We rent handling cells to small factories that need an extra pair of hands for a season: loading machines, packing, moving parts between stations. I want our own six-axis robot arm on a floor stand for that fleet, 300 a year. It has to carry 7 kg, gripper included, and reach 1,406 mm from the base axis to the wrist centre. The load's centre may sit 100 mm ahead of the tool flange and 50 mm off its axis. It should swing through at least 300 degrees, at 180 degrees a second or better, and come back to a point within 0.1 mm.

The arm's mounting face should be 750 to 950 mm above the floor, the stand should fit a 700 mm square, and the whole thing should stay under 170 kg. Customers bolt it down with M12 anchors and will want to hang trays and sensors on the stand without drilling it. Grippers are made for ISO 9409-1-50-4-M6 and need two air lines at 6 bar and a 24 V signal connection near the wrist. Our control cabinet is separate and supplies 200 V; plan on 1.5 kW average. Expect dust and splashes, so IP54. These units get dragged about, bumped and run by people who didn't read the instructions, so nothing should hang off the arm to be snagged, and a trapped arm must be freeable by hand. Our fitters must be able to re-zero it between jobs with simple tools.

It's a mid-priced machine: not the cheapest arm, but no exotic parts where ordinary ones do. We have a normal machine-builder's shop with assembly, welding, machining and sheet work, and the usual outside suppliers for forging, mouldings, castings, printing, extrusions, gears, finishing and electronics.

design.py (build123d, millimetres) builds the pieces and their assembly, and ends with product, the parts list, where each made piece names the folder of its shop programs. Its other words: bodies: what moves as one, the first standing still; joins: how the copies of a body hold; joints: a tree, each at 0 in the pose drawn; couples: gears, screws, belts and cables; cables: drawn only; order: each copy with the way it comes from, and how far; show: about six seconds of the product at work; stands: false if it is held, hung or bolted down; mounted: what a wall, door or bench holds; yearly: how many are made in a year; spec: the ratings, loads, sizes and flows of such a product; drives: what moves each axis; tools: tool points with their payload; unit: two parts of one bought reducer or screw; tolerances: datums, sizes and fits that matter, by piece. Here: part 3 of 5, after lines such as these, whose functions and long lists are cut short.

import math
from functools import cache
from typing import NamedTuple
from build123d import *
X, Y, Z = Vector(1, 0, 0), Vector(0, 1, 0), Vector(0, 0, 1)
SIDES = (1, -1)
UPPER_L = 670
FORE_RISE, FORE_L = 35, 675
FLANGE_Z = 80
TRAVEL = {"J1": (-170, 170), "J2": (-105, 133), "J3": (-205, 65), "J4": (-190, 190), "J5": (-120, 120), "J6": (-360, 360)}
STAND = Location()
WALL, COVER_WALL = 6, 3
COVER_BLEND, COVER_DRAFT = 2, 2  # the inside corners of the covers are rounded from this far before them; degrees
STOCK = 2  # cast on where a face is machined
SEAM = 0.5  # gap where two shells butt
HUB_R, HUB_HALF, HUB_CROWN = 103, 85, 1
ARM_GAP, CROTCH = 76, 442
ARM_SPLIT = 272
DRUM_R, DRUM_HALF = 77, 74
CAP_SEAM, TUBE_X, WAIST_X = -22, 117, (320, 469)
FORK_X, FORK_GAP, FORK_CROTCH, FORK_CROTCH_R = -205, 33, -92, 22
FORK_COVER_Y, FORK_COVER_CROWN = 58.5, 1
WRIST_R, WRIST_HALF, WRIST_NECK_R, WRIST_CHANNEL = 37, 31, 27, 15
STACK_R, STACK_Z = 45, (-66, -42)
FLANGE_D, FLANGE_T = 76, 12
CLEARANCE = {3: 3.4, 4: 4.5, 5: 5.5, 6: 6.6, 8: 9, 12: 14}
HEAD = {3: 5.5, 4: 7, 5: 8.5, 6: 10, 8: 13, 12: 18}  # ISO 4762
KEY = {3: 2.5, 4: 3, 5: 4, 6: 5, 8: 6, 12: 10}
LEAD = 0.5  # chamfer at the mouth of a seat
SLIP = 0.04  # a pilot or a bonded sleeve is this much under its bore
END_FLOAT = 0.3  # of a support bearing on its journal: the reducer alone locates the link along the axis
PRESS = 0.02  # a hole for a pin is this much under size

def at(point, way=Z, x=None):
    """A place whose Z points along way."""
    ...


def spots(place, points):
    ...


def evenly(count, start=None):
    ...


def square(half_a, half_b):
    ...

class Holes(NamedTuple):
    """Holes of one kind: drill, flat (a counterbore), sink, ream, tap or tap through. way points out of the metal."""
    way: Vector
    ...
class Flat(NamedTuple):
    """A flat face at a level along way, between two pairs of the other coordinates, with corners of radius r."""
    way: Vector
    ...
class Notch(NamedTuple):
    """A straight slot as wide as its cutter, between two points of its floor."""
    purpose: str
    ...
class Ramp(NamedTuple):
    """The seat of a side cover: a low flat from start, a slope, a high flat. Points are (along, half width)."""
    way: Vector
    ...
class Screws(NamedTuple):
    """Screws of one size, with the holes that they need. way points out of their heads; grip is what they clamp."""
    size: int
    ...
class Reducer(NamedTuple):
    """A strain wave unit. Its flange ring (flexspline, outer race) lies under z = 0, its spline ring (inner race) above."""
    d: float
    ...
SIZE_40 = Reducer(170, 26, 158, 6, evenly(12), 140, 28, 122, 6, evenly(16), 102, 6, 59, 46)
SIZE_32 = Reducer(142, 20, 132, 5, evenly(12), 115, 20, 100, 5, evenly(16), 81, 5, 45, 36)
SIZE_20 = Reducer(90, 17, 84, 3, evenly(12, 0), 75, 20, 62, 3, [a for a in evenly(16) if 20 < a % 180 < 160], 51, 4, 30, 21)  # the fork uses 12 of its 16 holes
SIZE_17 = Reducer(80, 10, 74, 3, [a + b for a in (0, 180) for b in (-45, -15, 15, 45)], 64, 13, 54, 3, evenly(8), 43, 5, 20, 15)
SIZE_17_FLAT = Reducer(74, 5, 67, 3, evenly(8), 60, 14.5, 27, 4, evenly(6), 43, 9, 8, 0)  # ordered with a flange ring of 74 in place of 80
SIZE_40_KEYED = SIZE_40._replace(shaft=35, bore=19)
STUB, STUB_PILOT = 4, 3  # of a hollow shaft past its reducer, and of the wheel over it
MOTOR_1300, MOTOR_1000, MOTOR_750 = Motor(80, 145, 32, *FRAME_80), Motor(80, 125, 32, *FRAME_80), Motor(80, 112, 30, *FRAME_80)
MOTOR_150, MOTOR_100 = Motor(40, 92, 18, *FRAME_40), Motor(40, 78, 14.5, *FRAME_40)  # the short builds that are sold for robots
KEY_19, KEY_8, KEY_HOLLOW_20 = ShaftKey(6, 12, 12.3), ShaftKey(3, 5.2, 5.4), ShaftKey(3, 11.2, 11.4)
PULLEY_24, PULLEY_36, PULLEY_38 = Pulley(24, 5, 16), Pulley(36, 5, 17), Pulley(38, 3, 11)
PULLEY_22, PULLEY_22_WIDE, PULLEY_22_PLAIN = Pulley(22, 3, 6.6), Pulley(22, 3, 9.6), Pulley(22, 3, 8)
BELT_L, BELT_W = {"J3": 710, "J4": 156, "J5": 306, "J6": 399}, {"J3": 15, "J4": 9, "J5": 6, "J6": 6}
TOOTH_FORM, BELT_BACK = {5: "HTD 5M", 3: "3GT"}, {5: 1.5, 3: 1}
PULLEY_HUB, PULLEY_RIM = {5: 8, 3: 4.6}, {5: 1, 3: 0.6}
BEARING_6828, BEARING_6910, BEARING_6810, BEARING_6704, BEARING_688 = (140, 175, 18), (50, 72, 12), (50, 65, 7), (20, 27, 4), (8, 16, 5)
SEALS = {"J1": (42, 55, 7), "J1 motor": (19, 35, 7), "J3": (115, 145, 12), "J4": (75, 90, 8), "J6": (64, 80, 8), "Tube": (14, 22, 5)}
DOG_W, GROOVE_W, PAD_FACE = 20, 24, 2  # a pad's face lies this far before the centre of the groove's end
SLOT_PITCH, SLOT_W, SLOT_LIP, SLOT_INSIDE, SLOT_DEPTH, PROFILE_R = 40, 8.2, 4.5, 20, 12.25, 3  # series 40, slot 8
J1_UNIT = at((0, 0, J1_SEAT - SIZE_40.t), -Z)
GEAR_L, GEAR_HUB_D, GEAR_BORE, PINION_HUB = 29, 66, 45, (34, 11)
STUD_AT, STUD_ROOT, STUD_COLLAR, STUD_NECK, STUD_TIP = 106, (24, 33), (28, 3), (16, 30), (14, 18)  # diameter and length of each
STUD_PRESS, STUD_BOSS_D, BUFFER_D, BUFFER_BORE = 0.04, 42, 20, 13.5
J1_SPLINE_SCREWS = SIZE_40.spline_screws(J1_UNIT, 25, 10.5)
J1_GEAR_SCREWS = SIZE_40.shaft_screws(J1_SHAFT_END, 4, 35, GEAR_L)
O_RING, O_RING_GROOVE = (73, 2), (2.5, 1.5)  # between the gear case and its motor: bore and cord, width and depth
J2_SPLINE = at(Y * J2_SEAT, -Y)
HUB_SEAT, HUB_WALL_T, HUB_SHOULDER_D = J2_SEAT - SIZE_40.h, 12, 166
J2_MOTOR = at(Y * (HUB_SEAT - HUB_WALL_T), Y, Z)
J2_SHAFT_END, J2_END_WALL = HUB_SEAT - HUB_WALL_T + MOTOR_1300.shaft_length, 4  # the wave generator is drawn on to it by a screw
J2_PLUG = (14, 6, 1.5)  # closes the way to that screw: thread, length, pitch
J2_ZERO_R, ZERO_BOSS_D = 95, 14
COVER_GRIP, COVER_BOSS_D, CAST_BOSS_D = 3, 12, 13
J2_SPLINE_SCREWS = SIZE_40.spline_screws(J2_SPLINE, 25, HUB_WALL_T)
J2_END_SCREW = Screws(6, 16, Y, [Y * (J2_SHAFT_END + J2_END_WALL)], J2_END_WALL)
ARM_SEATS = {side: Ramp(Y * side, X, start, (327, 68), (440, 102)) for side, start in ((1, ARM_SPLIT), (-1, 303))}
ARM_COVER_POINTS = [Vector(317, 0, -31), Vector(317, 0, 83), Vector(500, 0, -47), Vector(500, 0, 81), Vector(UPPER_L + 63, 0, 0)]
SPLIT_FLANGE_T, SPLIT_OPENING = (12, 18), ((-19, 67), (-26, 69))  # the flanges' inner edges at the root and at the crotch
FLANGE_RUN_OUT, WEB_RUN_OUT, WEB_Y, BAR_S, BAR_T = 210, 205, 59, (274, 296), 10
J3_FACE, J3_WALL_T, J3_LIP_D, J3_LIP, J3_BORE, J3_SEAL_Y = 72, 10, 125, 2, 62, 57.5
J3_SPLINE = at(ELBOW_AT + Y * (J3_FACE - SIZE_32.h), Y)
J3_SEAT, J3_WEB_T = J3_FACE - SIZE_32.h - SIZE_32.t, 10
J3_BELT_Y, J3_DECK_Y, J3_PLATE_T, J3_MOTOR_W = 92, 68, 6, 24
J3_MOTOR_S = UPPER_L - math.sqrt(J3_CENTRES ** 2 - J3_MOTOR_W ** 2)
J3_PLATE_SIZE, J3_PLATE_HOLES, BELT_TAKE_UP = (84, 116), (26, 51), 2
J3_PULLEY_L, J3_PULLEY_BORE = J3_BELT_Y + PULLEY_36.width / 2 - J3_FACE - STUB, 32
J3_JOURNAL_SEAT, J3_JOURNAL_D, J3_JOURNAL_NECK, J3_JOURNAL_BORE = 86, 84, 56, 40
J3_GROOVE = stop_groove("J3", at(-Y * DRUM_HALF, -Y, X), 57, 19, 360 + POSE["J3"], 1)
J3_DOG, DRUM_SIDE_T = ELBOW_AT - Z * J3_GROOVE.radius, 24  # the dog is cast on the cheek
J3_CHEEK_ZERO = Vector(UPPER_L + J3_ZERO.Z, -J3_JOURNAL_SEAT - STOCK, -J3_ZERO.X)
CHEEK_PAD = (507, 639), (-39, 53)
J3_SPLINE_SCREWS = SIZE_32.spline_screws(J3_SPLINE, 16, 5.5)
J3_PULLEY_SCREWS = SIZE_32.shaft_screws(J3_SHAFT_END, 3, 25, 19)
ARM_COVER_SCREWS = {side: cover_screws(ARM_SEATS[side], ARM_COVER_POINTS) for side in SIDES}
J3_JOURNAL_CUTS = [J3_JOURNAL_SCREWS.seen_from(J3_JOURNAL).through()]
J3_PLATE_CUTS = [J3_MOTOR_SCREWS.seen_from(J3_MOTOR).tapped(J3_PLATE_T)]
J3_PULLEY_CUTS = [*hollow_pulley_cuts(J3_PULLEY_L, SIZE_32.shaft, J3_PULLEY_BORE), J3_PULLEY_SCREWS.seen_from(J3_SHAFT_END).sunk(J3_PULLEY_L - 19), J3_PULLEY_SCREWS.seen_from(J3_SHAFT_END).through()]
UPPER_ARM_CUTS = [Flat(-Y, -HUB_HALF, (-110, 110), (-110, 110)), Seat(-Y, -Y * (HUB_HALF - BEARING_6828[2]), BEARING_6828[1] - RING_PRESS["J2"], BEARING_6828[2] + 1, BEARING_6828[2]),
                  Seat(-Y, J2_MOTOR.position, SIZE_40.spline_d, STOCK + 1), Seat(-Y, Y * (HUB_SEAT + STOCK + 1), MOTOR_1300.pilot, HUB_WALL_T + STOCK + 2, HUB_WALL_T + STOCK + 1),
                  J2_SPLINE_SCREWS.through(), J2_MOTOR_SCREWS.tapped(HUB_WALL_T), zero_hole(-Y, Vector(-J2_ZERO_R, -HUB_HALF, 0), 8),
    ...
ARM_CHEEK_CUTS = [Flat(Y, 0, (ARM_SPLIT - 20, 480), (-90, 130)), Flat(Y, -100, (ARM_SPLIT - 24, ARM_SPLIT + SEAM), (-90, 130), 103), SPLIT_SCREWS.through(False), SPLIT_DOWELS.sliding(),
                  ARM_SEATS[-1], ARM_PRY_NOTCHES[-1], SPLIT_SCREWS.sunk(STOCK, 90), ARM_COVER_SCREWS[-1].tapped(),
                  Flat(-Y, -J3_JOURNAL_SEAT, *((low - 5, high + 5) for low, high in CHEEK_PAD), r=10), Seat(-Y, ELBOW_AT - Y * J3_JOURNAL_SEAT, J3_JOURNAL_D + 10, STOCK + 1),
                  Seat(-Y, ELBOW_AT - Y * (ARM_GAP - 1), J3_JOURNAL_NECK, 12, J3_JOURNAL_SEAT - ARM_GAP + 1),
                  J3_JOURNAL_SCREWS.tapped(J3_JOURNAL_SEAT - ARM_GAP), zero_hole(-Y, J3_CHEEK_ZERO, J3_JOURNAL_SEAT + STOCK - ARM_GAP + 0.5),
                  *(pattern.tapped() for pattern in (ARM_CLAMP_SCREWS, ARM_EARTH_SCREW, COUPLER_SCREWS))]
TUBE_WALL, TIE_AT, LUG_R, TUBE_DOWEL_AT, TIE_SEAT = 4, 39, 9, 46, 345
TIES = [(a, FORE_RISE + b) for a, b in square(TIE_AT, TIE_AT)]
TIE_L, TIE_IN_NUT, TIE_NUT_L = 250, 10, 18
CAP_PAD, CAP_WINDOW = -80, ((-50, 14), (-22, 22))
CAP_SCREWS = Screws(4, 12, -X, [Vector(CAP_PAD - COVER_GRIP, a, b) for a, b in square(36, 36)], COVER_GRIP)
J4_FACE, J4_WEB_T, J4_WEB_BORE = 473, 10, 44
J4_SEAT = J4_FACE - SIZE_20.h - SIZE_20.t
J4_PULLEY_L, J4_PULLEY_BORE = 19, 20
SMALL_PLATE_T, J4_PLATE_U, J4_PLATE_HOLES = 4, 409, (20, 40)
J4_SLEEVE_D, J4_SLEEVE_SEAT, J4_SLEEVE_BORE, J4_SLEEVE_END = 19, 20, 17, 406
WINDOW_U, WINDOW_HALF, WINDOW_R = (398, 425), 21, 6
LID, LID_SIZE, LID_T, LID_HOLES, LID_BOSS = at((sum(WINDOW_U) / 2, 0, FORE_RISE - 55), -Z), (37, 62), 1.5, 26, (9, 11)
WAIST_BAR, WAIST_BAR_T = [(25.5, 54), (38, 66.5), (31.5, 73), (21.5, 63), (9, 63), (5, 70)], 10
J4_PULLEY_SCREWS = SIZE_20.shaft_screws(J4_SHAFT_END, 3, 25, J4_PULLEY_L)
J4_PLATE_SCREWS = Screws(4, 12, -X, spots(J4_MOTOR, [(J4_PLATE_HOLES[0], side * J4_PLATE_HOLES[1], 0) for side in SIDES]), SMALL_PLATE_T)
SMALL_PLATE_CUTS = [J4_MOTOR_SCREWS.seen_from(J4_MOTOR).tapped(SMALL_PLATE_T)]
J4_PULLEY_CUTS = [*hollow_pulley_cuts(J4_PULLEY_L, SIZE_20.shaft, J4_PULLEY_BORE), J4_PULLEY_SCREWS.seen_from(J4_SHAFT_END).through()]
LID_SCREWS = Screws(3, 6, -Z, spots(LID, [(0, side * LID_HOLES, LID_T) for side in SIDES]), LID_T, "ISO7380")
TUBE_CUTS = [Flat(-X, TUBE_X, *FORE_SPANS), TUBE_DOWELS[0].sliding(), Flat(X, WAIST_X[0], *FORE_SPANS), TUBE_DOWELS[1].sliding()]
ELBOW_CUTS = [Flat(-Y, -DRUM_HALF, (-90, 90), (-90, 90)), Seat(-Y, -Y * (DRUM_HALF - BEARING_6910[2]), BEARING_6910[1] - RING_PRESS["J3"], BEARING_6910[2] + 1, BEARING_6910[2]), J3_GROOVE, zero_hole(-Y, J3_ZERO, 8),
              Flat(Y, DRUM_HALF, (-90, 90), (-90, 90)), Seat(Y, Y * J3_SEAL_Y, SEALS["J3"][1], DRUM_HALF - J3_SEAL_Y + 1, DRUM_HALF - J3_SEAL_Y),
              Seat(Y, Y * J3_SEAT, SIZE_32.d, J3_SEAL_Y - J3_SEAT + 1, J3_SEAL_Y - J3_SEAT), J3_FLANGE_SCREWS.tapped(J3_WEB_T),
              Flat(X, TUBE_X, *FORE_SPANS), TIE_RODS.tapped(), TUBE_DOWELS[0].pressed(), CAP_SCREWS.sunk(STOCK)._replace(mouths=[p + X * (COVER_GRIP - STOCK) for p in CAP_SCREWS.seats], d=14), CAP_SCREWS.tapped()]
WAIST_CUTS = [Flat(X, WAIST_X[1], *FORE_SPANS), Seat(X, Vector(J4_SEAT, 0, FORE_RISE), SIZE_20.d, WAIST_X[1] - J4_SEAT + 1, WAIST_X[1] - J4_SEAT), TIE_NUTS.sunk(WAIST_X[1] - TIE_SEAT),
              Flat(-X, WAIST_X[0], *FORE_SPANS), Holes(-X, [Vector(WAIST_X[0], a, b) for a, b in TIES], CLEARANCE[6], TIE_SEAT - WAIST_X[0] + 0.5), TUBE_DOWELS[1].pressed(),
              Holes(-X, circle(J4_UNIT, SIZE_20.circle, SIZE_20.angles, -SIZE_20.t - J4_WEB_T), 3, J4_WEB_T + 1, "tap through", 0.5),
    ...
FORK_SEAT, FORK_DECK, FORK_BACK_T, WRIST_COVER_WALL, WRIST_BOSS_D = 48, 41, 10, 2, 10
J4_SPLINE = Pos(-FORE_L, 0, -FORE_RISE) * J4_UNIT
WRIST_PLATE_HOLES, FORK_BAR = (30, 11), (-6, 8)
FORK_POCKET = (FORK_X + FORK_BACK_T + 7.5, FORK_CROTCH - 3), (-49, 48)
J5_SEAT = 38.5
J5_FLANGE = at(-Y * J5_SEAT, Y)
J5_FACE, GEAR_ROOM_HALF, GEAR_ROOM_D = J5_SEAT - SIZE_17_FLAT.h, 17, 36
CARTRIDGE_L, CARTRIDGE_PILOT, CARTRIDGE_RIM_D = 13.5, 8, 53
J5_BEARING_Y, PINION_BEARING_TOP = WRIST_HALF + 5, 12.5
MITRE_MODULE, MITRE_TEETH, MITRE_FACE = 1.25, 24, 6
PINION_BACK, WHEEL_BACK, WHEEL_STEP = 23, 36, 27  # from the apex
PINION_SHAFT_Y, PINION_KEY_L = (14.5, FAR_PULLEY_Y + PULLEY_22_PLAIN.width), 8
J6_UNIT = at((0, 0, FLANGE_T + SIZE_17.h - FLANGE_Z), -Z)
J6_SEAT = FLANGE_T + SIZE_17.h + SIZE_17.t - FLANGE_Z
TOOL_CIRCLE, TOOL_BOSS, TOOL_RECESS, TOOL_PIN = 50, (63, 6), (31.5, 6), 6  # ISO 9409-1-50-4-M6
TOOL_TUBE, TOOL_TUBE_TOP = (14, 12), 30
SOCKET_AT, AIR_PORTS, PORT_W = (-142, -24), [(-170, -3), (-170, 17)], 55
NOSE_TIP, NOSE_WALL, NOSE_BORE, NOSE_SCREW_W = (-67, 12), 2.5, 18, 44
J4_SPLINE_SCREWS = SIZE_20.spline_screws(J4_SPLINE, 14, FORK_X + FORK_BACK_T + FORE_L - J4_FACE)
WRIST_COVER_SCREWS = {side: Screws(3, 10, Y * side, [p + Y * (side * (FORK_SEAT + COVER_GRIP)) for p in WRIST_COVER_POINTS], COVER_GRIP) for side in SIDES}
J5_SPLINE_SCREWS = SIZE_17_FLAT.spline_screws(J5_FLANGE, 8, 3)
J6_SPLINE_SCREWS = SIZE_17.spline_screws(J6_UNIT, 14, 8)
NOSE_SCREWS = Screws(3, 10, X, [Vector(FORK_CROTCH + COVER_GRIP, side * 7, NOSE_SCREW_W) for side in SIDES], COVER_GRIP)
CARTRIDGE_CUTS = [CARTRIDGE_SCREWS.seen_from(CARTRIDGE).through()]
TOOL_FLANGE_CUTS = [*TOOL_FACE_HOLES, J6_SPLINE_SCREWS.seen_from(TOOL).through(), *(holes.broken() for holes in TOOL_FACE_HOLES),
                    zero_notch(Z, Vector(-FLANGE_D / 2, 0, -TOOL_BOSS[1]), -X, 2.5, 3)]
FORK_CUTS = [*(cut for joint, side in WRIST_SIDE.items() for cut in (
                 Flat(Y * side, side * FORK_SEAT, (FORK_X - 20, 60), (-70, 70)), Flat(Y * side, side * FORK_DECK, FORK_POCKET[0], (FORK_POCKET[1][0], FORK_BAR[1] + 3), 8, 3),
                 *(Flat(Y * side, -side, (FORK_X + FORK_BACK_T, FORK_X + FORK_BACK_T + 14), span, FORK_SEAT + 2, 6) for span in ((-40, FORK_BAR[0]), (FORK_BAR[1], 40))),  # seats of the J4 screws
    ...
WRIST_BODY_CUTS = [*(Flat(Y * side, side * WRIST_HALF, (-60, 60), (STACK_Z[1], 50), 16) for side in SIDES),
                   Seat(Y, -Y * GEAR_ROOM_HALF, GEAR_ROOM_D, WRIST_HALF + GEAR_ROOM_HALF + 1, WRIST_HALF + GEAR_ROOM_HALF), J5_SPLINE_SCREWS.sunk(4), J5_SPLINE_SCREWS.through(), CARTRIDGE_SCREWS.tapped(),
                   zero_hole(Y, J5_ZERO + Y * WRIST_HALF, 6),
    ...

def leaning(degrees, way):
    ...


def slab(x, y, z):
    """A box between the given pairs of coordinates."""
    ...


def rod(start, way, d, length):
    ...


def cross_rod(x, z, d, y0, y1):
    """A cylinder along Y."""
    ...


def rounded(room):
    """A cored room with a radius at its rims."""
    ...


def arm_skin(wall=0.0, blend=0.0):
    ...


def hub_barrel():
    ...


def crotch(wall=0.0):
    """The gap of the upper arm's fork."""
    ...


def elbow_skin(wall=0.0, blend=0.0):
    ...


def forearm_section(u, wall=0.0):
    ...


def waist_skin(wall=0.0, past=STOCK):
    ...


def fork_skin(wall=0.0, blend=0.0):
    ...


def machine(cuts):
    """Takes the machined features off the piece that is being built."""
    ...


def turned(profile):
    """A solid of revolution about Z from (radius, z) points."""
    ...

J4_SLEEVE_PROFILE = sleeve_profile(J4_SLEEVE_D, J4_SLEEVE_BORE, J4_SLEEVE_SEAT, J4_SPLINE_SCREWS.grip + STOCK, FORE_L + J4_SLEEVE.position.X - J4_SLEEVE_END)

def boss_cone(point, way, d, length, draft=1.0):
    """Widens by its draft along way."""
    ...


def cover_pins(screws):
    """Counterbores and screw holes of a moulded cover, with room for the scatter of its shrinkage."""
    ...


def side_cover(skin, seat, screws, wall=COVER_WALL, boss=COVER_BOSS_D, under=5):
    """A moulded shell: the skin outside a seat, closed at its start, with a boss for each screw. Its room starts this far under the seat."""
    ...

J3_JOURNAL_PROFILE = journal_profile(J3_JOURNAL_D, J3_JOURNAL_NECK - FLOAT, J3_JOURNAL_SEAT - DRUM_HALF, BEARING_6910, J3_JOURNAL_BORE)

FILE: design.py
# ---------------------------------------------------------------- upper arm
@cache
def arm_shell():
    """The upper arm and its cheek as one hollow body, before they are parted."""
    (root_low, root_high), (top_low, top_high) = SPLIT_OPENING
    with BuildPart() as room:
        add(arm_skin(WALL))
        add(crotch(WALL), mode=Mode.SUBTRACT)
        with BuildSketch(Plane.XZ.offset(SPLIT_FLANGE_T[0] + STOCK)):
            Polygon((FLANGE_RUN_OUT, -90), (CROTCH + 30, -90), (CROTCH + 30, top_low), (ARM_SPLIT - 8, root_low), (FLANGE_RUN_OUT, root_low - 24), align=None)
            Polygon((FLANGE_RUN_OUT, root_high + 26), (ARM_SPLIT - 8, root_high), (CROTCH + 30, top_high), (CROTCH + 30, 120), (FLANGE_RUN_OUT, 120), align=None)
        extrude(amount=sum(SPLIT_FLANGE_T) + STOCK, dir=Y, mode=Mode.SUBTRACT)
        with BuildSketch():  # the web, from the side wall to the motor's deck
            Polygon((WEB_RUN_OUT, 80), (ARM_SPLIT - 12, WEB_Y), (J3_MOTOR_S - 40, WEB_Y), (J3_MOTOR_S - 40, J3_DECK_Y + STOCK), (ARM_SPLIT + 3, J3_DECK_Y + STOCK), (ARM_SPLIT + 3, 90), (WEB_RUN_OUT, 90), align=None)
        extrude(amount=120, both=True, mode=Mode.SUBTRACT)
        for side in SIDES:
            add([cross_rod(p.X, p.Z, CAST_BOSS_D, side * 48, side * 150) for p in ARM_COVER_POINTS[2:]], mode=Mode.SUBTRACT)
        with BuildSketch(Plane.XZ):  # the two lowest bosses are ribs on the wall, which stand on the flanges and are fed from them
            for point, outward in zip(ARM_COVER_POINTS, (-1, 1)):
                with Locations((point.X, point.Z + outward * CAST_BOSS_D)):
                    SlotCenterToCenter(2 * CAST_BOSS_D, CAST_BOSS_D, rotation=90)
        extrude(amount=150, both=True, mode=Mode.SUBTRACT)
        with BuildSketch(Plane.XZ.offset(-J3_DECK_Y - STOCK)):  # deck of the J3 motor
            with Locations((J3_MOTOR_S + 14, J3_MOTOR_W)):
                Rectangle(124, 200)
        extrude(amount=12 + STOCK, dir=-Y, mode=Mode.SUBTRACT)
        with BuildSketch(Plane.XZ.offset(-J3_DECK_Y - STOCK - 1)):
            with Locations((J3_MOTOR_S - 9, J3_MOTOR_W)):
                RectangleRounded(104, MOTOR_750.frame + 4, 6)
        extrude(amount=12 + STOCK + 2, dir=-Y)
        add(cross_rod(UPPER_L, 0, 140, ARM_GAP, J3_FACE + J3_WALL_T + STOCK), mode=Mode.SUBTRACT)
        with BuildSketch(Plane.XZ.offset(ARM_GAP)):  # pads for the journal, the harness and the zero pin, and behind the dog
            with Locations((UPPER_L, 0)):
                Circle(J3_JOURNAL_D / 2 + 3)
            with Locations(tuple(sum(span) / 2 for span in CHEEK_PAD)):
                RectangleRounded(*(high - low for low, high in CHEEK_PAD), 8)
            with Locations((J3_CHEEK_ZERO.X, J3_CHEEK_ZERO.Z)):
                Circle(ZERO_BOSS_D / 2)
            with Locations((J3_DOG.X, J3_DOG.Z)):
                Circle(DOG_W)
        extrude(amount=J3_JOURNAL_SEAT + STOCK - ARM_GAP, dir=-Y, mode=Mode.SUBTRACT)
    with BuildPart() as shell:
        add(arm_skin())
        add(crotch(), mode=Mode.SUBTRACT)
        add(room.part, mode=Mode.SUBTRACT)
        add([seat.beyond(STOCK, STOCK + 1, -2) for seat in ARM_SEATS.values()], mode=Mode.SUBTRACT)
    return shell.part


@cache
def upper_arm_casting():
    hub_inside = HUB_SEAT - HUB_WALL_T - STOCK
    with BuildPart() as hub:
        add(hub_barrel())
        add(arm_skin(WALL) & slab((0, 150), (-60, hub_inside - 1), (-150, 150)), mode=Mode.SUBTRACT)
    with BuildPart() as arm:
        add(arm_shell())
        add(slab((ARM_SPLIT + STOCK, 800), (-150, -STOCK), (-150, 150)), mode=Mode.SUBTRACT)
        add(hub.part)
        add(slab(BAR_S, (-STOCK, BAR_T), (SPLIT_OPENING[0][0] - 5, SPLIT_OPENING[0][1] + 5)))
        add(rounded(cross_rod(0, 0, 2 * (HUB_R - WALL), -61, hub_inside)), mode=Mode.SUBTRACT)
        add(cross_rod(0, 0, HUB_SHOULDER_D, -100, 0), mode=Mode.SUBTRACT)
        add(cross_rod(0, 0, MOTOR_1300.pilot - 2 * STOCK, 0, 100), mode=Mode.SUBTRACT)
        add(cross_rod(0, 0, SIZE_40.spline_d - 2 * STOCK, HUB_SEAT + STOCK, 100), mode=Mode.SUBTRACT)
        add(cross_rod(UPPER_L, 0, J3_LIP_D, J3_FACE - J3_LIP - STOCK, ARM_GAP + 1))
        add(cross_rod(UPPER_L, 0, J3_BORE, 60, 100), mode=Mode.SUBTRACT)
    return arm.part


def make_upper_arm():
    with BuildPart() as arm:
        add(upper_arm_casting())
        machine(UPPER_ARM_CUTS)
    return arm.part


@cache
def arm_cheek_casting():
    with BuildPart() as cheek:
        add(arm_shell())
        add(slab((ARM_SPLIT + SEAM - STOCK, 800), (-150, STOCK), (-150, 150)), mode=Mode.INTERSECT)
        add(cross_rod(UPPER_L, 0, J3_JOURNAL_NECK - 2 * STOCK, -100, -60), mode=Mode.SUBTRACT)
        with BuildSketch(Plane.XZ.offset(ARM_GAP + 1)):
            with Locations((J3_DOG.X, J3_DOG.Z)):
                RectangleRounded(DOG_W, DOG_W, 2)
        extrude(amount=ARM_GAP - DRUM_HALF + J3_GROOVE.depth - 1, dir=Y)
    return cheek.part


def make_arm_cheek():
    with BuildPart() as cheek:
        add(arm_cheek_casting())
        machine(ARM_CHEEK_CUTS)
    return cheek.part


def make_arm_belt_cover():
    return side_cover(arm_skin, ARM_SEATS[1], ARM_COVER_SCREWS[1])


def make_arm_cable_cover():
    return side_cover(arm_skin, ARM_SEATS[-1], ARM_COVER_SCREWS[-1])


def make_j3_journal():
    with BuildPart() as journal:
        add(turned(J3_JOURNAL_PROFILE))
        machine(J3_JOURNAL_CUTS)
    return journal.part


def j3_plate_outline():
    with BuildSketch() as outline:
        RectangleRounded(*J3_PLATE_SIZE, 6)
        Circle(MOTOR_750.pilot / 2 + 0.1, mode=Mode.SUBTRACT)
        with Locations(*square(*J3_PLATE_HOLES)):
            SlotCenterToCenter(2 * BELT_TAKE_UP, CLEARANCE[5], mode=Mode.SUBTRACT)
    return outline.sketch


def make_j3_motor_plate():
    with BuildPart() as plate:
        extrude(j3_plate_outline(), amount=J3_PLATE_T, dir=Z)
        machine(J3_PLATE_CUTS)
    return plate.part


def toothed_outline(pulley):
    floor, lip, depth = pulley.groove
    floor_centre, lip_at = X * (pulley.r - depth + floor), pulley.r - lip
    angle = math.degrees(math.acos((floor_centre.X ** 2 + lip_at ** 2 - (floor + lip) ** 2) / (2 * floor_centre.X * lip_at)))
    out = X.rotate(Axis.Z, angle)
    inward = (floor_centre - out * lip_at).normalized()
    flank, crest = out * lip_at + inward * lip, out * pulley.r
    half = [flank, out * lip_at + (inward + out).normalized() * lip, crest]
    other = [Vector(p.X, -p.Y) for p in half]
    land = [crest, (X * pulley.r).rotate(Axis.Z, 180 / pulley.teeth), other[2].rotate(Axis.Z, 360 / pulley.teeth)]
    arcs = [other[::-1], [other[0], X * (pulley.r - depth), flank], half, land]
    return Face(Wire([Edge.make_three_point_arc(*arc).rotate(Axis.Z, turn) for turn in evenly(pulley.teeth, 0) for arc in arcs]))


def toothed(pulley, z0, z1):
    return Solid.extrude(Pos(0, 0, z0) * toothed_outline(pulley), Z * (z1 - z0))


def pulley_bar(pulley, length):
    """Sawn from extruded pulley bar, with stock on both ends."""
    return toothed(pulley, -STUB_PILOT - 1, length + 1)


def make_j3_pulley():
    with BuildPart() as pulley:
        add(pulley_bar(PULLEY_36, J3_PULLEY_L))
        machine(J3_PULLEY_CUTS)
    return pulley.part


# ---------------------------------------------------------------- elbow and forearm
def tube_void(u):
    """The inside of the forearm tube: a lug in each corner carries a tie rod."""
    with BuildSketch(Plane.YZ.offset(u)) as void:
        add(Plane.YZ.offset(u).to_local_coords(forearm_section(u, TUBE_WALL)))
        with Locations(*((a + math.copysign(LUG_R, a), b + math.copysign(LUG_R, b - FORE_RISE)) for a, b in TIES)):
            RectangleRounded(4 * LUG_R, 4 * LUG_R, LUG_R, mode=Mode.SUBTRACT)
    return void.sketch

@cache
def elbow_casting():
    side = DRUM_SIDE_T - DRUM_HALF
    web = J3_SEAT - J3_WEB_T
    with BuildPart() as room:
        add(elbow_skin(WALL))
        add(slab((CAP_SEAM + WALL, TUBE_X - 20), (-90, 90), (-100, 100)), mode=Mode.INTERSECT)
        add([cross_rod(0, 0, 2 * DRUM_R - 1, web, 90), cross_rod(0, 0, 2 * DRUM_R - 1, -90, side)], mode=Mode.SUBTRACT)
        add(slab((-50, 35), (web, 90), (0, 100)), mode=Mode.SUBTRACT)
        add(rounded(cross_rod(0, 0, 2 * (DRUM_R - WALL), side, web)))
        extrude(tube_void(TUBE_X - 21), amount=30, dir=X)
    with BuildPart() as elbow:
        add(elbow_skin())
        add(slab((-150, CAP_SEAM), (-90, 90), (-100, 100)), mode=Mode.SUBTRACT)
        add(cross_rod(0, 0, 2 * DRUM_R, -DRUM_HALF - STOCK, DRUM_HALF + STOCK))
        add([rod((CAP_PAD - STOCK, p.Y, p.Z), X, CAST_BOSS_D, 25) for p in CAP_SCREWS.seats])
        add(room.part, mode=Mode.SUBTRACT)
        add(Flat(-X, -50, *CAP_WINDOW, 50, 8).solids(), mode=Mode.SUBTRACT)
        add(cross_rod(0, 0, SIZE_32.d - 2 * STOCK, J3_SEAT + STOCK, 90), mode=Mode.SUBTRACT)
        add(cross_rod(0, 0, SIZE_32.spline_d, 0, 90), mode=Mode.SUBTRACT)
        add(cross_rod(0, 0, BEARING_6910[1] - 6, -90, 0), mode=Mode.SUBTRACT)
    return elbow.part


def make_elbow_housing():
    with BuildPart() as elbow:
        add(elbow_casting())
        machine(ELBOW_CUTS)
    return elbow.part


def make_elbow_cap():
    with BuildPart() as room:
        add(elbow_skin(COVER_WALL, COVER_BLEND))
        add([boss_cone((CAP_PAD, p.Y, p.Z), -X, COVER_BOSS_D, 30) for p in CAP_SCREWS.seats], mode=Mode.SUBTRACT)
    with BuildPart() as cap:
        add(elbow_skin())
        add(slab((-150, CAP_SEAM - 2 * SEAM), (-90, 90), (-100, 100)), mode=Mode.INTERSECT)
        add(room.part, mode=Mode.SUBTRACT)
        add(cross_rod(0, 0, 2 * DRUM_R + 2, -90, 90), mode=Mode.SUBTRACT)
        add(cover_pins(CAP_SCREWS), mode=Mode.SUBTRACT)
    return cap.part


def tube_blank(past=0.0):
    with BuildPart() as tube:
        extrude(forearm_section(TUBE_X - past), amount=WAIST_X[0] - TUBE_X + 2 * past, dir=X)
        extrude(tube_void(TUBE_X - past), amount=WAIST_X[0] - TUBE_X + 2 * past, dir=X, mode=Mode.SUBTRACT)
        add([rod((TUBE_X - past, a, b), X, 7, WAIST_X[0]) for a, b in TIES], mode=Mode.SUBTRACT)
    return tube.part


def make_forearm_tube():
    with BuildPart() as tube:
        add(tube_blank())
        machine(TUBE_CUTS)
    return tube.part


@cache
def waist_casting():
    web = J4_SEAT - J4_WEB_T
    with BuildPart() as room:
        extrude(tube_void(WAIST_X[0] - 5), amount=web - WAIST_X[0] + 5, dir=X)
        add([rod((J4_PLATE_U - STOCK, p.Y, p.Z), X, 11, 30) for p in J4_PLATE_SCREWS.seats], mode=Mode.SUBTRACT)
        add([rod(p, Z, *LID_BOSS) for p in LID_SCREWS.seats], mode=Mode.SUBTRACT)
        with BuildSketch(Plane.YZ.offset(WAIST_X[0] + WAIST_BAR_T)):
            Polygon(*WAIST_BAR, *((-a, b) for a, b in WAIST_BAR[::-1]), align=None)
        extrude(amount=WAIST_BAR_T + 5, dir=-X, mode=Mode.SUBTRACT)
    with BuildPart() as waist:
        add(waist_skin())
        add(room.part, mode=Mode.SUBTRACT)
        add(rod((web - 1, 0, FORE_RISE), X, J4_WEB_BORE, 20), mode=Mode.SUBTRACT)
        add(rod((J4_SEAT + STOCK, 0, FORE_RISE), X, SIZE_20.d - 2 * STOCK, 50), mode=Mode.SUBTRACT)
    return waist.part


def make_waist():
    with BuildPart() as waist:
        add(waist_casting())
        machine(WAIST_CUTS)
    return waist.part


def lid_outline():
    with BuildSketch() as outline:
        RectangleRounded(*LID_SIZE, WINDOW_R)
        with Locations((0, LID_HOLES), (0, -LID_HOLES)):
            Circle(CLEARANCE[3] / 2, mode=Mode.SUBTRACT)
    return outline.sketch


def make_waist_lid():
    with BuildPart() as lid:
        extrude(lid_outline(), amount=LID_T, dir=Z)
    return lid.part


def j4_plate_outline():
    ahead, aside = J4_PLATE_HOLES
    half = MOTOR_150.frame / 2
    with BuildSketch() as outline:
        side = [(-half, half), (2, half), (ahead - 8, aside + 6), (ahead + 8, aside + 6), (ahead + 8, half), (half, 14)]
        Polygon(*((a, -b) for a, b in side), *side[::-1], align=None)
        fillet(outline.vertices(), 2)
        Circle(MOTOR_150.pilot / 2 + 0.1, mode=Mode.SUBTRACT)
        with Locations((ahead, aside), (ahead, -aside)):
            SlotCenterToCenter(BELT_TAKE_UP, CLEARANCE[4], mode=Mode.SUBTRACT)
    return outline.sketch


def make_j4_motor_plate():
    with BuildPart() as plate:
        extrude(j4_plate_outline(), amount=SMALL_PLATE_T, dir=Z)
        machine(SMALL_PLATE_CUTS)
    return plate.part


def make_j4_pulley():
    with BuildPart() as pulley:
        add(pulley_bar(PULLEY_38, J4_PULLEY_L))
        machine(J4_PULLEY_CUTS)
    return pulley.part


def make_j4_sleeve():
    with BuildPart() as sleeve:
        add(turned(J4_SLEEVE_PROFILE))
    return sleeve.part


# ---------------------------------------------------------------- wrist
def stack_sweep():
    """The room that the J6 housing needs through the travel of J5."""
    gap, limit = 1.5, TRAVEL["J5"][1] + 1
    near, far = -STACK_Z[1] - gap, FLANGE_Z + 10
    with BuildPart() as sweep:
        with BuildSketch(Plane.XY.rotated((0, -limit, 0))):
            with Locations(((near + far) / 2, 0)):
                Rectangle(far - near, 2 * (STACK_R + gap) - 0.4)
        revolve(axis=Axis.Y, revolution_arc=2 * limit)
        add([rod(leaning(side * limit, X) * (near + 0.2), leaning(side * limit, X), 2 * (STACK_R + gap), far - near) for side in SIDES])
    return sweep.part


def fork_gap(play=0.0):
    """Between the fork's cheeks, with the round corners of its crotch."""
    return Flat(Z, -70, (FORK_CROTCH, 90), (play - FORK_GAP, FORK_GAP - play), 140, FORK_CROTCH_R + play).solids()


@cache
def fork_casting():
    (rear, front), (low, high) = FORK_POCKET
    wide = FORK_SEAT + STOCK + 1
    with BuildPart() as room:
        add(slab((FORK_X + FORK_BACK_T + STOCK, FORK_CROTCH - 3), (-FORK_GAP, FORK_GAP), (-50, 50)))
        for span in ((low, FORK_BAR[0]), (FORK_BAR[1], high)):  # windows for the motors and for their plugs
            add(Flat(Y, -wide, (rear, front), span, 2 * wide, 3).solids())
        for side in SIDES:
            add(slab((rear + STOCK, front - STOCK), (side * (FORK_DECK + STOCK), side * wide), (FORK_BAR[0] - 1, FORK_BAR[1] + 1)))
        add(slab((FORK_CROTCH - 4, 60), (-FORK_GAP, FORK_GAP), (-NOSE_SCREW_W, NOSE_SCREW_W - 5)))
        add(fork_gap())
        add(slab((FORK_CROTCH - 13, FORK_CROTCH - 1), (-FORK_GAP + 6, FORK_GAP - 6), (NOSE_SCREW_W - 5, 70)), mode=Mode.SUBTRACT)
        add([rod((*p, PORT_W - 9), Z, 18, 10) for p in (SOCKET_AT, *AIR_PORTS)], mode=Mode.SUBTRACT)
    with BuildPart() as fork:
        add(fork_skin())
        add(slab((-250, 60), (-FORK_SEAT - STOCK, FORK_SEAT + STOCK), (-70, 70)), mode=Mode.INTERSECT)
        add(room.part, mode=Mode.SUBTRACT)
        add(stack_sweep(), mode=Mode.SUBTRACT)
        add(cross_rod(0, 0, SIZE_17_FLAT.spline_d - 3, -wide, wide), mode=Mode.SUBTRACT)
        add(rod(X * (FORK_X - 5), X, J4_SLEEVE_SEAT - 2 * STOCK, 20), mode=Mode.SUBTRACT)
    return fork.part


def make_wrist_fork():
    with BuildPart() as fork:
        add(fork_casting())
        machine(FORK_CUTS)
    return fork.part


WRIST_COVER_SEAT = Ramp(Y, X, FORK_X - SEAM, (-100, FORK_SEAT), (0, FORK_SEAT))


def make_wrist_cover():
    return side_cover(fork_skin, WRIST_COVER_SEAT, WRIST_COVER_SCREWS[1], WRIST_COVER_WALL, WRIST_BOSS_D, FORK_SEAT + FORK_COVER_Y)


def make_fork_nose():
    tip, waist = NOSE_TIP
    high, half, wall = 50, FORK_GAP - 1, NOSE_WALL
    with BuildPart() as nose:
        with BuildSketch(Plane.XZ):
            Polygon((FORK_CROTCH, -high), (FORK_CROTCH + 4, -high), (tip, -waist), (tip, waist), (FORK_CROTCH + 4, high), (FORK_CROTCH, high), align=None)
        extrude(amount=half, both=True)
        with BuildSketch(Plane.XZ):
            Polygon((FORK_CROTCH, 12 - high), (FORK_CROTCH + 8, 12 - high), (tip - wall, 1 - waist), (tip - wall, waist - 1), (FORK_CROTCH + 8, high - 12), (FORK_CROTCH, high - 12), align=None)
        extrude(amount=half - wall, both=True, mode=Mode.SUBTRACT)
        add([slab((FORK_CROTCH, tip), (-half, half), span) - fork_gap(1) for span in ((-high, 1 - NOSE_SCREW_W), (NOSE_SCREW_W - 6.5, high))], mode=Mode.SUBTRACT)
        add(rod(X * FORK_CROTCH, X, NOSE_BORE, 40), mode=Mode.SUBTRACT)  # for tool lines
        machine([NOSE_SCREWS.sunk(15), NOSE_SCREWS.through()])
    return nose.part


@cache
def wrist_casting():
    half = WRIST_HALF + STOCK
    with BuildPart() as body:
        with BuildSketch(Plane.XZ):
            Circle(WRIST_R)
            Polygon((-WRIST_R + 3, -12), (-STACK_R + 3, STACK_Z[1] + 9), (-STACK_R + 3, STACK_Z[1]), (STACK_R - 3, STACK_Z[1]), (STACK_R - 3, STACK_Z[1] + 9), (WRIST_R - 3, -12), align=None)
        extrude(amount=half, both=True)
        add(rod(Z * (STACK_Z[1] - 1), Z, 2 * STACK_R - 1, 100), mode=Mode.INTERSECT)
        with BuildSketch(Plane.XZ):  # the channel in which tool lines wrap round J5
            with Locations((0, 15)):
                Rectangle(100, 70)
            Circle(WRIST_NECK_R, mode=Mode.SUBTRACT)
        extrude(amount=WRIST_CHANNEL, both=True, mode=Mode.SUBTRACT)
        add(rod(Z * 15, Z, SEALS["Tube"][1] + 7, TOOL_TUBE_TOP - 15))
        add(rod(Z * (STACK_Z[0] - STOCK), Z, 2 * STACK_R, STACK_Z[1] - STACK_Z[0] + STOCK))
        add(rod(Z * (J6_SEAT - STOCK), -Z, SIZE_17.d - 2 * STOCK, 30), mode=Mode.SUBTRACT)
        add([rod(Z * -50, Z, 29, 45), cross_rod(0, 0, GEAR_ROOM_D - 2 * STOCK, STOCK - GEAR_ROOM_HALF, 40)], mode=Mode.SUBTRACT)
    return body.part


def make_wrist_body():
    with BuildPart() as body:
        add(wrist_casting())
        machine(WRIST_BODY_CUTS)
    return body.part


def wrist_plate_outline():
    ahead, aside = WRIST_PLATE_HOLES
    half = MOTOR_100.frame / 2
    with BuildSketch() as outline:
        with Locations(((ahead + 6 - half) / 2, 0)):
            RectangleRounded(ahead + 6 + half, MOTOR_100.frame, 3)
        Circle(MOTOR_100.pilot / 2 + 0.1, mode=Mode.SUBTRACT)
        with Locations((ahead, aside), (ahead, -aside)):
            SlotCenterToCenter(BELT_TAKE_UP, CLEARANCE[3], rotation=90, mode=Mode.SUBTRACT)
    return outline.sketch


def make_wrist_motor_plate():
    with BuildPart() as plate:
        extrude(wrist_plate_outline(), amount=SMALL_PLATE_T, dir=Z)
        machine(SMALL_PLATE_CUTS)
    return plate.part


def cartridge_profile():
    """Its rim keeps the J5 bearing in the fork."""
    pilot, seat, bore, wide = (GEAR_ROOM_D - SLIP) / 2, BEARING_6810[0] / 2, (BEARING_688[1] - PRESS / 2) / 2, BEARING_688[2]
    rim, step, back, front, floor = CARTRIDGE_RIM_D / 2, J5_BEARING_Y + BEARING_6810[2] + END_FLOAT - WRIST_HALF, -CARTRIDGE_PILOT, CARTRIDGE_L, PINION_BEARING_TOP - wide
    return [(bore + 0.3, back), (pilot - LEAD, back), (pilot, back + LEAD), (pilot, 0), (seat - LEAD, 0), (seat, LEAD), (seat, step), (rim, step), (rim, front - 0.3), (rim - 0.3, front),
            (bore + 0.3, front), (bore, front - 0.3), (bore, floor), (bore - 1, floor), (bore - 1, back + wide), (bore, back + wide), (bore, back + 0.3)]


def make_pinion_cartridge():
    with BuildPart() as cartridge:
        add(turned(cartridge_profile()))
        machine(CARTRIDGE_CUTS)
    return cartridge.part


PINION_SHAFT_L = PINION_SHAFT_Y[1] - PINION_SHAFT_Y[0]
PINION_SHAFT_PROFILE = [(0, 0), (3.6, 0), (BEARING_688[0] / 2, 0.4), (BEARING_688[0] / 2, PINION_SHAFT_L - 0.4), (3.6, PINION_SHAFT_L), (0, PINION_SHAFT_L)]
PINION_KEYS = [at((KEY_8.top - KEY_8.w, 0, z), X, Z) for z in (PINION_KEY_L / 2, PINION_SHAFT_L - PINION_KEY_L / 2)]
PINION_SHAFT_CUTS = [Notch("keyseat", X, *spots(key, [(end * (PINION_KEY_L / 2 + 2), 0, 0), (-end * (PINION_KEY_L - KEY_8.w) / 2, 0, 0)]), KEY_8.w, KEY_8.w) for key, end in zip(PINION_KEYS, (-1, 1))]


def make_pinion_shaft():
    with BuildPart() as shaft:
        add(turned(PINION_SHAFT_PROFILE))
        machine(PINION_SHAFT_CUTS)
    return shaft.part


def tool_flange_profile():
    r, boss, bore, (recess, deep) = FLANGE_D / 2, TOOL_BOSS[0] / 2, (TOOL_TUBE[0] + SLIP) / 2, TOOL_RECESS
    pilot = SIZE_17.spline_d / 2
    return [(pilot + LEAD, -FLANGE_T - 1.5), (r - LEAD, -FLANGE_T - 1.5), (r, LEAD - FLANGE_T - 1.5), (r, -TOOL_BOSS[1] - 1), (r - 1, -TOOL_BOSS[1]), (boss, -TOOL_BOSS[1]), (boss, -LEAD), (boss - LEAD, 0),
            (recess / 2 + LEAD, 0), (recess / 2, -LEAD), (recess / 2, -deep), (bore + LEAD, -deep), (bore, -deep - LEAD), (bore, LEAD - FLANGE_T), (bore + LEAD, -FLANGE_T), (pilot, -FLANGE_T), (pilot, LEAD - FLANGE_T - 1.5)]


def make_tool_flange():
    with BuildPart() as flange:
        add(turned(tool_flange_profile()))
        machine(TOOL_FLANGE_CUTS)
    return flange.part


TOOL_TUBE_L = FLANGE_Z + TOOL_TUBE_TOP - TOOL_RECESS[1] - LEAD


def make_tool_tube():
    with BuildPart() as tube:
        with BuildSketch():
            Circle(TOOL_TUBE[0] / 2)
            Circle(TOOL_TUBE[1] / 2, mode=Mode.SUBTRACT)
        extrude(amount=TOOL_TUBE_L)
    return tube.part


# ================================================================ bought pieces
RUN = 0.05  # between the parts of a bought unit that turn in each other


def hexagon(across, z0, z1):
    with BuildPart() as prism:
        with BuildSketch(Plane.XY.offset(z0)):
            RegularPolygon(across / 2, 6, major_radius=False)
        extrude(amount=z1 - z0)
    return prism.part


def ring(bore, outside, z0, z1):
    return turned([(bore / 2, z0), (outside / 2, z0), (outside / 2, z1), (bore / 2, z1)])


@cache
def make_screw(standard, size, length):
    r, tip = size / 2, min(size / 10, 0.6)
    if standard == "ISO7380":
        wide, top, key = {3: (5.7, 1.65, 2), 4: (7.6, 2.2, 2.5), 8: (14, 4.4, 5)}[size]
        head = [(r, 0), (wide / 2, 0), (wide / 2, 0.15 * top), (0.45 * wide, 0.4 * top), (0.35 * wide, 0.72 * top), (0.22 * wide, top)]
    elif standard == "ISO10642":
        top, key, head = 0, 5, [(r, -0.62 * size), (1.12 * size, 0)]
    elif standard in ("ISO4026", "ROD"):
        top, key, head = 0, size / 2 * (standard != "ROD"), [(r, 0)]
    else:
        top, key, wide = size, KEY[size], HEAD[size] / 2
        head = [(r, 0), (wide, 0), (wide, top - tip), (wide - tip, top)]
    with BuildPart() as screw:
        add(turned([(0, -length), (r - tip, -length), (r, tip - length), *head, (0, top)]))
        if key:
            add(hexagon(key, top - 0.45 * size, top), mode=Mode.SUBTRACT)
    return screw.part


def make_tie_nut():
    with BuildPart() as nut:
        add(rod(Vector(), Z, HEAD[6], TIE_NUT_L))
        add([rod(Vector(), Z, 6, TIE_IN_NUT + 2), hexagon(KEY[6], TIE_NUT_L - 4, TIE_NUT_L)], mode=Mode.SUBTRACT)
    return nut.part


@cache
def make_dowel(d, length):
    end = d / 10
    return turned([(0, 0), (d / 2 - end, 0), (d / 2, end), (d / 2, length - end), (d / 2 - end, length), (0, length)])


@cache
def make_diamond_pin(d, length):
    """Relieved along X, the line to the round pin, where it stands out; its two lands are a fifth of its diameter wide."""
    with BuildPart() as pin:
        add(make_dowel(d, length))
        with BuildSketch(Plane.XY.offset(length / 2)):
            Circle(d)
            Polygon((0.38 * d, 0), (0.04 * d, 0.6 * d), (-0.04 * d, 0.6 * d), (-0.38 * d, 0), (-0.04 * d, -0.6 * d), (0.04 * d, -0.6 * d), align=None, mode=Mode.SUBTRACT)
        extrude(amount=length / 2, mode=Mode.SUBTRACT)
    return pin.part


T_NUT_TOP, T_NUT_BOTTOM = -1.5, -10.5


def make_t_nut():
    """For slot 8; z = 0 is the profile's face."""
    side = [(3.9, T_NUT_TOP), (3.9, -SLOT_LIP), (6.75, -SLOT_LIP), (6.75, -9), (5.25, T_NUT_BOTTOM)]
    with BuildPart() as nut:
        with BuildSketch(Plane.YZ):
            Polygon(*((-a, b) for a, b in side), *side[::-1], align=None)
        extrude(amount=11, both=True)
        Cylinder(3, 30, mode=Mode.SUBTRACT)
    return nut.part


class Gearing(NamedTuple):
    """A reducer as a joint has it: the ends of its input shaft, the screws that go into spline and shaft, and the shaft's
    bearings where they are drawn. The hollow units of J1, J3 and J4 have theirs inside; J2's shaft runs on its motor's."""
    unit: Reducer
    place: Location
    span: tuple
    spline_screws: Screws
    shaft_screws: Screws = None
    bearing: tuple = None

    @property
    def floor(self):
        return 0.5 - 0.8 * self.unit.t

    def race(self, gap=0.0):
        """The crossed roller race, from the top down."""
        r, middle = self.unit.spline_d / 2 - 2 - gap, self.floor / 2
        deep = min(1.5, -middle / 2)
        return [(r, 0.5 if gap else 0), (r, middle + deep), (r + deep, middle), (r, middle - deep), (r, self.floor + (0.5 if gap else 0))]

    def tapped(self, screws):
        return [screws.seen_from(self.place).tapped()] if screws else []

    def bearing_levels(self):
        """In the flexspline's back, and in the circular spline's lid."""
        return self.floor - self.bearing[2], self.unit.h - self.unit.lid

    def bearing_seat(self, number):
        _, outside, wide = self.bearing
        return [rod(Z * self.bearing_levels()[number], Z, outside, wide), rod(Z * -50, Z, outside - 3, 100)]


GEARING = {"J1": Gearing(SIZE_40, J1_UNIT, (1 - SIZE_40.t, SIZE_40.h + STUB), J1_SPLINE_SCREWS, J1_GEAR_SCREWS),
           "J2": Gearing(SIZE_40_KEYED, J2_SPLINE, (4, SIZE_40.h - 1), J2_SPLINE_SCREWS),
           "J3": Gearing(SIZE_32, J3_SPLINE, (1 - SIZE_32.t, SIZE_32.h + STUB), J3_SPLINE_SCREWS, J3_PULLEY_SCREWS),
           "J4": Gearing(SIZE_20, J4_SPLINE, (-SIZE_20.t - STUB, SIZE_20.h - 1), J4_SPLINE_SCREWS, J4_PULLEY_SCREWS.seen_from(Pos(FORE_L, 0, FORE_RISE))),
           "J5": Gearing(SIZE_17_FLAT, J5_FLANGE, (J5_SEAT - PINION_SHAFT_Y[1], SIZE_17_FLAT.h - SIZE_17_FLAT.lid + BEARING_688[2]), J5_SPLINE_SCREWS, bearing=BEARING_688),
           "J6": Gearing(SIZE_17, J6_UNIT, (J6_UNIT.position.Z + WHEEL_STEP, SIZE_17.h - 1), J6_SPLINE_SCREWS, bearing=BEARING_6704)}


def make_flexspline(joint):
    gearing = GEARING[joint]
    unit, floor = gearing.unit, gearing.floor
    r, wave, top = (unit.d - SLIP) / 2, unit.wave_d / 2, unit.h - unit.lid - 0.5
    hole = unit.shaft / 2 + RUN if gearing.span[0] < floor else 0
    with BuildPart() as flexspline:
        add(turned([(hole, -unit.t), (r - LEAD, -unit.t), (r, LEAD - unit.t), (r, 0), *gearing.race(), (wave + 1, floor), (wave + 1, top), (wave + RUN, top), (wave + RUN, floor), (hole, floor)]))
        if gearing.bearing:
            add(rod(Z * floor, -Z, gearing.bearing[1] + 4, gearing.bearing[2] + 0.5))
            add(gearing.bearing_seat(0), mode=Mode.SUBTRACT)
        if joint == "J2":
            add(rod(Vector(), -Z, J2_PLUG[0], unit.t), mode=Mode.SUBTRACT)
        machine([unit.flange_screws(STAND, 0).through()])
    return flexspline.part


def make_circular_spline(joint):
    gearing = GEARING[joint]
    unit, low = gearing.unit, gearing.floor + 0.5
    r, teeth = (unit.spline_d - SLIP) / 2, unit.wave_d / 2 + 1 + RUN
    hole = unit.shaft / 2 + RUN if gearing.span[1] > unit.h - unit.lid else 0
    with BuildPart() as spline:
        add(turned([(hole, unit.h), (r - LEAD, unit.h), (r, unit.h - LEAD), (r, 0.5), *gearing.race(RUN), (teeth, low), (teeth, unit.h - unit.lid), (hole, unit.h - unit.lid)]))
        if gearing.bearing:
            add(gearing.bearing_seat(1), mode=Mode.SUBTRACT)
        machine(gearing.tapped(gearing.spline_screws))
    return spline.part


def make_wave_generator(joint):
    gearing = GEARING[joint]
    unit, (start, end) = gearing.unit, gearing.span
    top = unit.h - unit.lid - 0.5
    with BuildPart() as generator:
        add(rod(Z * start, Z, unit.shaft - SLIP, end - start))
        add(rod(Z * top, -Z, unit.wave_d, unit.wave_d / 6))
        if joint == "J2":  # its bore ends on the motor's shaft
            add([rod(Z * (start + J2_END_WALL), Z, unit.bore, end), KEY_19.keyway(start + J2_END_WALL, end), rod(Z * start, Z, CLEARANCE[J2_END_SCREW.size], end)], mode=Mode.SUBTRACT)
        elif unit.bore:
            add(rod(Z * start, Z, unit.bore, end - start), mode=Mode.SUBTRACT)
        if gearing.bearing:
            add((KEY_HOLLOW_20 if unit.bore else KEY_8).body(start, start + PINION_KEY_L))
        machine(gearing.tapped(gearing.shaft_screws))
    return generator.part


# Each joint's motor, and the ways in which the cables leave its power plug and its encoder plug.
MOTORS = {"J1": (MOTOR_1000, (Y, -Y)), "J2": (MOTOR_1300, (Y, Y)), "J3": (MOTOR_750, (-Z, -Z)), "J4": (MOTOR_150, (Y, -Y)), "J5": (MOTOR_100, (X, X)), "J6": (MOTOR_100, (X, X))}


def motor_section(motor, z):
    """A square whose corners are cut away for the screws' heads."""
    notch = motor.circle / math.sqrt(8) - HEAD[motor.screw] / 2 - 0.5
    with BuildSketch(Plane.XY.offset(z)) as outline:
        Rectangle(motor.frame, motor.frame)
        with Locations(*square(notch + 15, notch + 15)):
            RectangleRounded(30, 30, HEAD[motor.screw] / 2, mode=Mode.SUBTRACT)
    return outline.sketch


def rotor_core(motor, gap=0.0):
    back = motor.brake + motor.encoder - motor.length
    return [rod(Z * (back + 4 - gap), Z, 0.55 * motor.frame + 2 * gap, -motor.flange - back - 5 + 2 * gap),
            rod(Z * (motor.encoder + 1 - motor.length - gap), Z, motor.shaft + 2 * RUN * (gap > 0), motor.length - motor.encoder - 1 + motor.shaft_length + gap)]


def make_stator(joint):
    motor, _ = MOTORS[joint]
    with BuildPart() as stator:
        with BuildSketch():
            RectangleRounded(motor.frame, motor.frame, motor.frame / 20)
        extrude(amount=-motor.flange)
        extrude(motor_section(motor, 0), amount=motor.length - motor.brake - motor.encoder, dir=-Z)
        add(rod(Vector(), Z, motor.pilot - SLIP, motor.pilot_h))
        add(rotor_core(motor, 0.5), mode=Mode.SUBTRACT)
        if joint == "J1":  # its shaft points up into grease, and has an oil seal
            add(rod(Z * motor.pilot_h, -Z, *SEALS["J1 motor"][1:]), mode=Mode.SUBTRACT)
        machine([motor.screws(STAND, 0).through()])
    return stator.part


def rotor_holes(joint):
    return [J2_END_SCREW.seen_from(J2_MOTOR).tapped()] if joint == "J2" else []


def make_rotor(joint):
    motor, _ = MOTORS[joint]
    with BuildPart() as rotor:
        add(rotor_core(motor))
        add(KEY_19.body(8, motor.shaft_length - 2) if motor.frame == 80 else KEY_8.body(motor.pilot_h + 2, motor.shaft_length - 0.5))
        machine(rotor_holes(joint))
    return rotor.part


def plug_nose(plug, deeper=0.0):
    """Keyed by a flat."""
    return rod(Vector(), -Z, plug.nose, plug.depth + deeper) - slab((plug.nose / 2 - 0.6, 10), (-10, 10), (-10, 1))


def add_sockets(sockets):
    for place, plug in sockets:
        add(rod(Vector(), -Z, plug.nose + 5, 9).moved(place))
        add(plug_nose(plug, 0.3).moved(place), mode=Mode.SUBTRACT)


def make_brake(joint):
    motor, outlets = MOTORS[joint]
    with BuildPart() as brake:
        extrude(motor_section(motor, motor.encoder - motor.length), amount=motor.brake, dir=Z)
        add(rotor_core(motor, 0.5), mode=Mode.SUBTRACT)
        add_sockets(motor.sockets(outlets)[:1] if motor.frame == 80 else [])
    return brake.part


def make_encoder(joint):
    motor, outlets = MOTORS[joint]
    with BuildPart() as encoder:
        with BuildSketch(Plane.XY.offset(-motor.length)):
            Circle(min(28, motor.frame * 0.42))
        extrude(amount=motor.encoder)
        chamfer(encoder.edges().sort_by(Axis.Z)[0], 1)
        add_sockets(motor.sockets(outlets)[motor.frame == 80:])
    return encoder.part


def make_plug(plug):
    with BuildPart() as body:
        with BuildSketch():
            RectangleRounded(plug.body, plug.body, plug.body / 4)
        extrude(amount=plug.high)
        add(rod(Z * plug.outlet, X, 2 * (plug.high - plug.outlet) - 0.6, plug.reach))
        add(plug_nose(plug))
    return body.part


# Every wheel is keyed, and a set screw bears on its key: size, length, the key, and its height in the wheel.
SET_SCREWS = {"3GT": (3, 3, KEY_8, PULLEY_HUB[3] + PULLEY_22.width / 2), "plain": (3, 3, KEY_8, PULLEY_22_PLAIN.width / 2), "HTD 5M": (4, 4, KEY_19, 3.5), "pinion": (5, 5, KEY_19, PINION_HUB[1] / 2),
              "hubless": (3, 3, KEY_8, PULLEY_RIM[3] + PULLEY_22.width / 2),
              "mitre pinion": (3, 4, KEY_8, PINION_BACK - 3.5), "mitre wheel": (3, 4, KEY_HOLLOW_20, (WHEEL_BACK + WHEEL_STEP) / 2)}


def set_screw_at(kind):
    _, length, key, z = SET_SCREWS[kind]
    return at((key.top + length, 0, z), X)


def set_screw_hole(kind):
    size, length, key, z = SET_SCREWS[kind]
    return Holes(X, [Vector(key.top + length, 0, z)], size, length + 0.5, "tap through", 2)


def pulley_kind(pulley):
    return {PULLEY_22_PLAIN: "plain", PULLEY_22: "hubless"}.get(pulley, TOOTH_FORM[pulley.pitch])


def make_pulley(pulley):
    """With two flanges, on a hub or without one, or plain."""
    kind = pulley_kind(pulley)
    bore, hub = (MOTOR_750.shaft, 32) if pulley.pitch == 5 else (MOTOR_100.shaft, 16)
    rim = 0 if kind == "plain" else PULLEY_RIM[pulley.pitch]
    start = rim if kind in ("plain", "hubless") else PULLEY_HUB[pulley.pitch]
    end = start + pulley.width
    with BuildPart() as wheel:
        add(toothed(pulley, start, end))
        if rim:
            add([rod(Vector(), Z, hub, start), *(rod(Z * z, Z, 2 * (pulley.r + 0.7 * pulley.pitch), rim) for z in (start - rim, end))])
        add([rod(Vector(), Z, bore, end + rim), SET_SCREWS[kind][2].keyway(0, end + rim)], mode=Mode.SUBTRACT)
        machine([set_screw_hole(kind)])
    return wheel.part


def make_pinion_key():
    with BuildPart() as key:
        with BuildSketch():
            SlotOverall(PINION_KEY_L, KEY_8.w)
        extrude(amount=KEY_8.w)
    return key.part


def make_belt(joint, driver, follower, distance):
    """A toothed belt, round the driver at the origin and the follower on +X."""
    # Only its back is drawn
    def loop(lift):
        lean = (driver.r - follower.r) / distance
        ends = [(Vector(), driver.r + lift, -1), (X * distance, follower.r + lift, 1)]
        points = [[centre + Vector(lean, side * math.sqrt(1 - lean ** 2)) * r for side in SIDES] for centre, r, _ in ends]
        arcs = [Edge.make_three_point_arc(pair[0], centre + X * (r * out), pair[1]) for pair, (centre, r, out) in zip(points, ends)]
        return Wire([*arcs, *(Edge.make_line(a, b) for a, b in zip(*points))])
    with BuildPart() as belt:
        extrude(Face(loop(BELT_BACK[driver.pitch]), [loop(0)]), amount=BELT_W[joint] / 2, both=True)
    return belt.part

def make_mitre_gear(kind):
    """Its apex is the origin and its hub lies up Z."""
    wheel = kind == "mitre wheel"
    r, module = MITRE_MODULE * MITRE_TEETH / 2, MITRE_MODULE
    toe = 1 - MITRE_FACE / (r * math.sqrt(2))
    heel = lambda across, high, size=1.0: Vector(r + high / math.sqrt(2), across, r - high / math.sqrt(2)) * size
    tip, root = heel(0, module), heel(0, -1.7 * module)
    hub = [(root.X, 20), (15, 22), (15, WHEEL_BACK), (SIZE_17.shaft / 2, WHEEL_BACK), (SIZE_17.shaft / 2, WHEEL_STEP), (SIZE_17.bore / 2, WHEEL_STEP)] if wheel else \
          [(9, root.Z), (9, PINION_BACK - 0.5), (5, PINION_BACK - 0.5), (5, PINION_BACK), (4, PINION_BACK)]
    flank = [(0.36 * module, -1.25 * module), (0.58 * module, -0.55 * module), (math.pi * module / 4 + 0.05, 0), (1.06 * module, 0.55 * module), (1.42 * module, 1.15 * module)]
    gap = Solid.make_loft([Wire.make_polygon([heel(side * a, b, size) for side in SIDES for a, b in flank[::side]]) for size in (toe - 0.1, 1.05)], ruled=True)
    with BuildPart() as gear:
        add(turned([(hub[-1][0], toe * root.Z), (toe * root.X, toe * root.Z), (toe * tip.X, toe * tip.Z), (tip.X, tip.Z), (root.X, root.Z), *hub]))
        add([gap.rotate(Axis.Z, angle) for angle in evenly(MITRE_TEETH, None if wheel else 0)], mode=Mode.SUBTRACT)
        add(SET_SCREWS[kind][2].keyway(WHEEL_STEP if wheel else 0, WHEEL_BACK), mode=Mode.SUBTRACT)
        machine([set_screw_hole(kind)])
    return gear.part


def make_bearing_ring(bearing, inner):
    # Balls, cage and seals are left out
    bore, outside, wide = bearing
    race = bore + 0.325 * (outside - bore)
    return ring(bore, race, 0, wide) if inner else ring(race + 2 * RUN, outside, 0, wide)


def make_lip_seal(name):
    """Its lip, at z = 0, is drawn into the shaft."""
    shaft, outside, wide = SEALS[name]
    r, out = shaft / 2, outside / 2
    return turned([(r - 0.15, wide / 4), (r + 0.8, 0), (r + 1.6, 0), (r + 1.6, wide - 1.5), (out - 1.2, wide - 1.5), (out - 1.2, 0), (out, 0), (out, wide), (r + 0.6, wide)])


def make_stop_pad(groove):
    """Its round back fills the groove's end; its face looks along +X."""
    with BuildPart() as pad:
        with BuildSketch():
            Circle((groove.width - 0.1) / 2)
            split(bisect_by=Plane.YZ.offset(PAD_FACE), keep=Keep.BOTTOM)
        extrude(amount=groove.depth - 1)
    return pad.part


def make_buffer():
    return ring(BUFFER_BORE, BUFFER_D, 0, STUD_TIP[1] - 1)


def make_o_ring():
    return Solid.make_torus(sum(O_RING) / 2, O_RING[1] / 2)
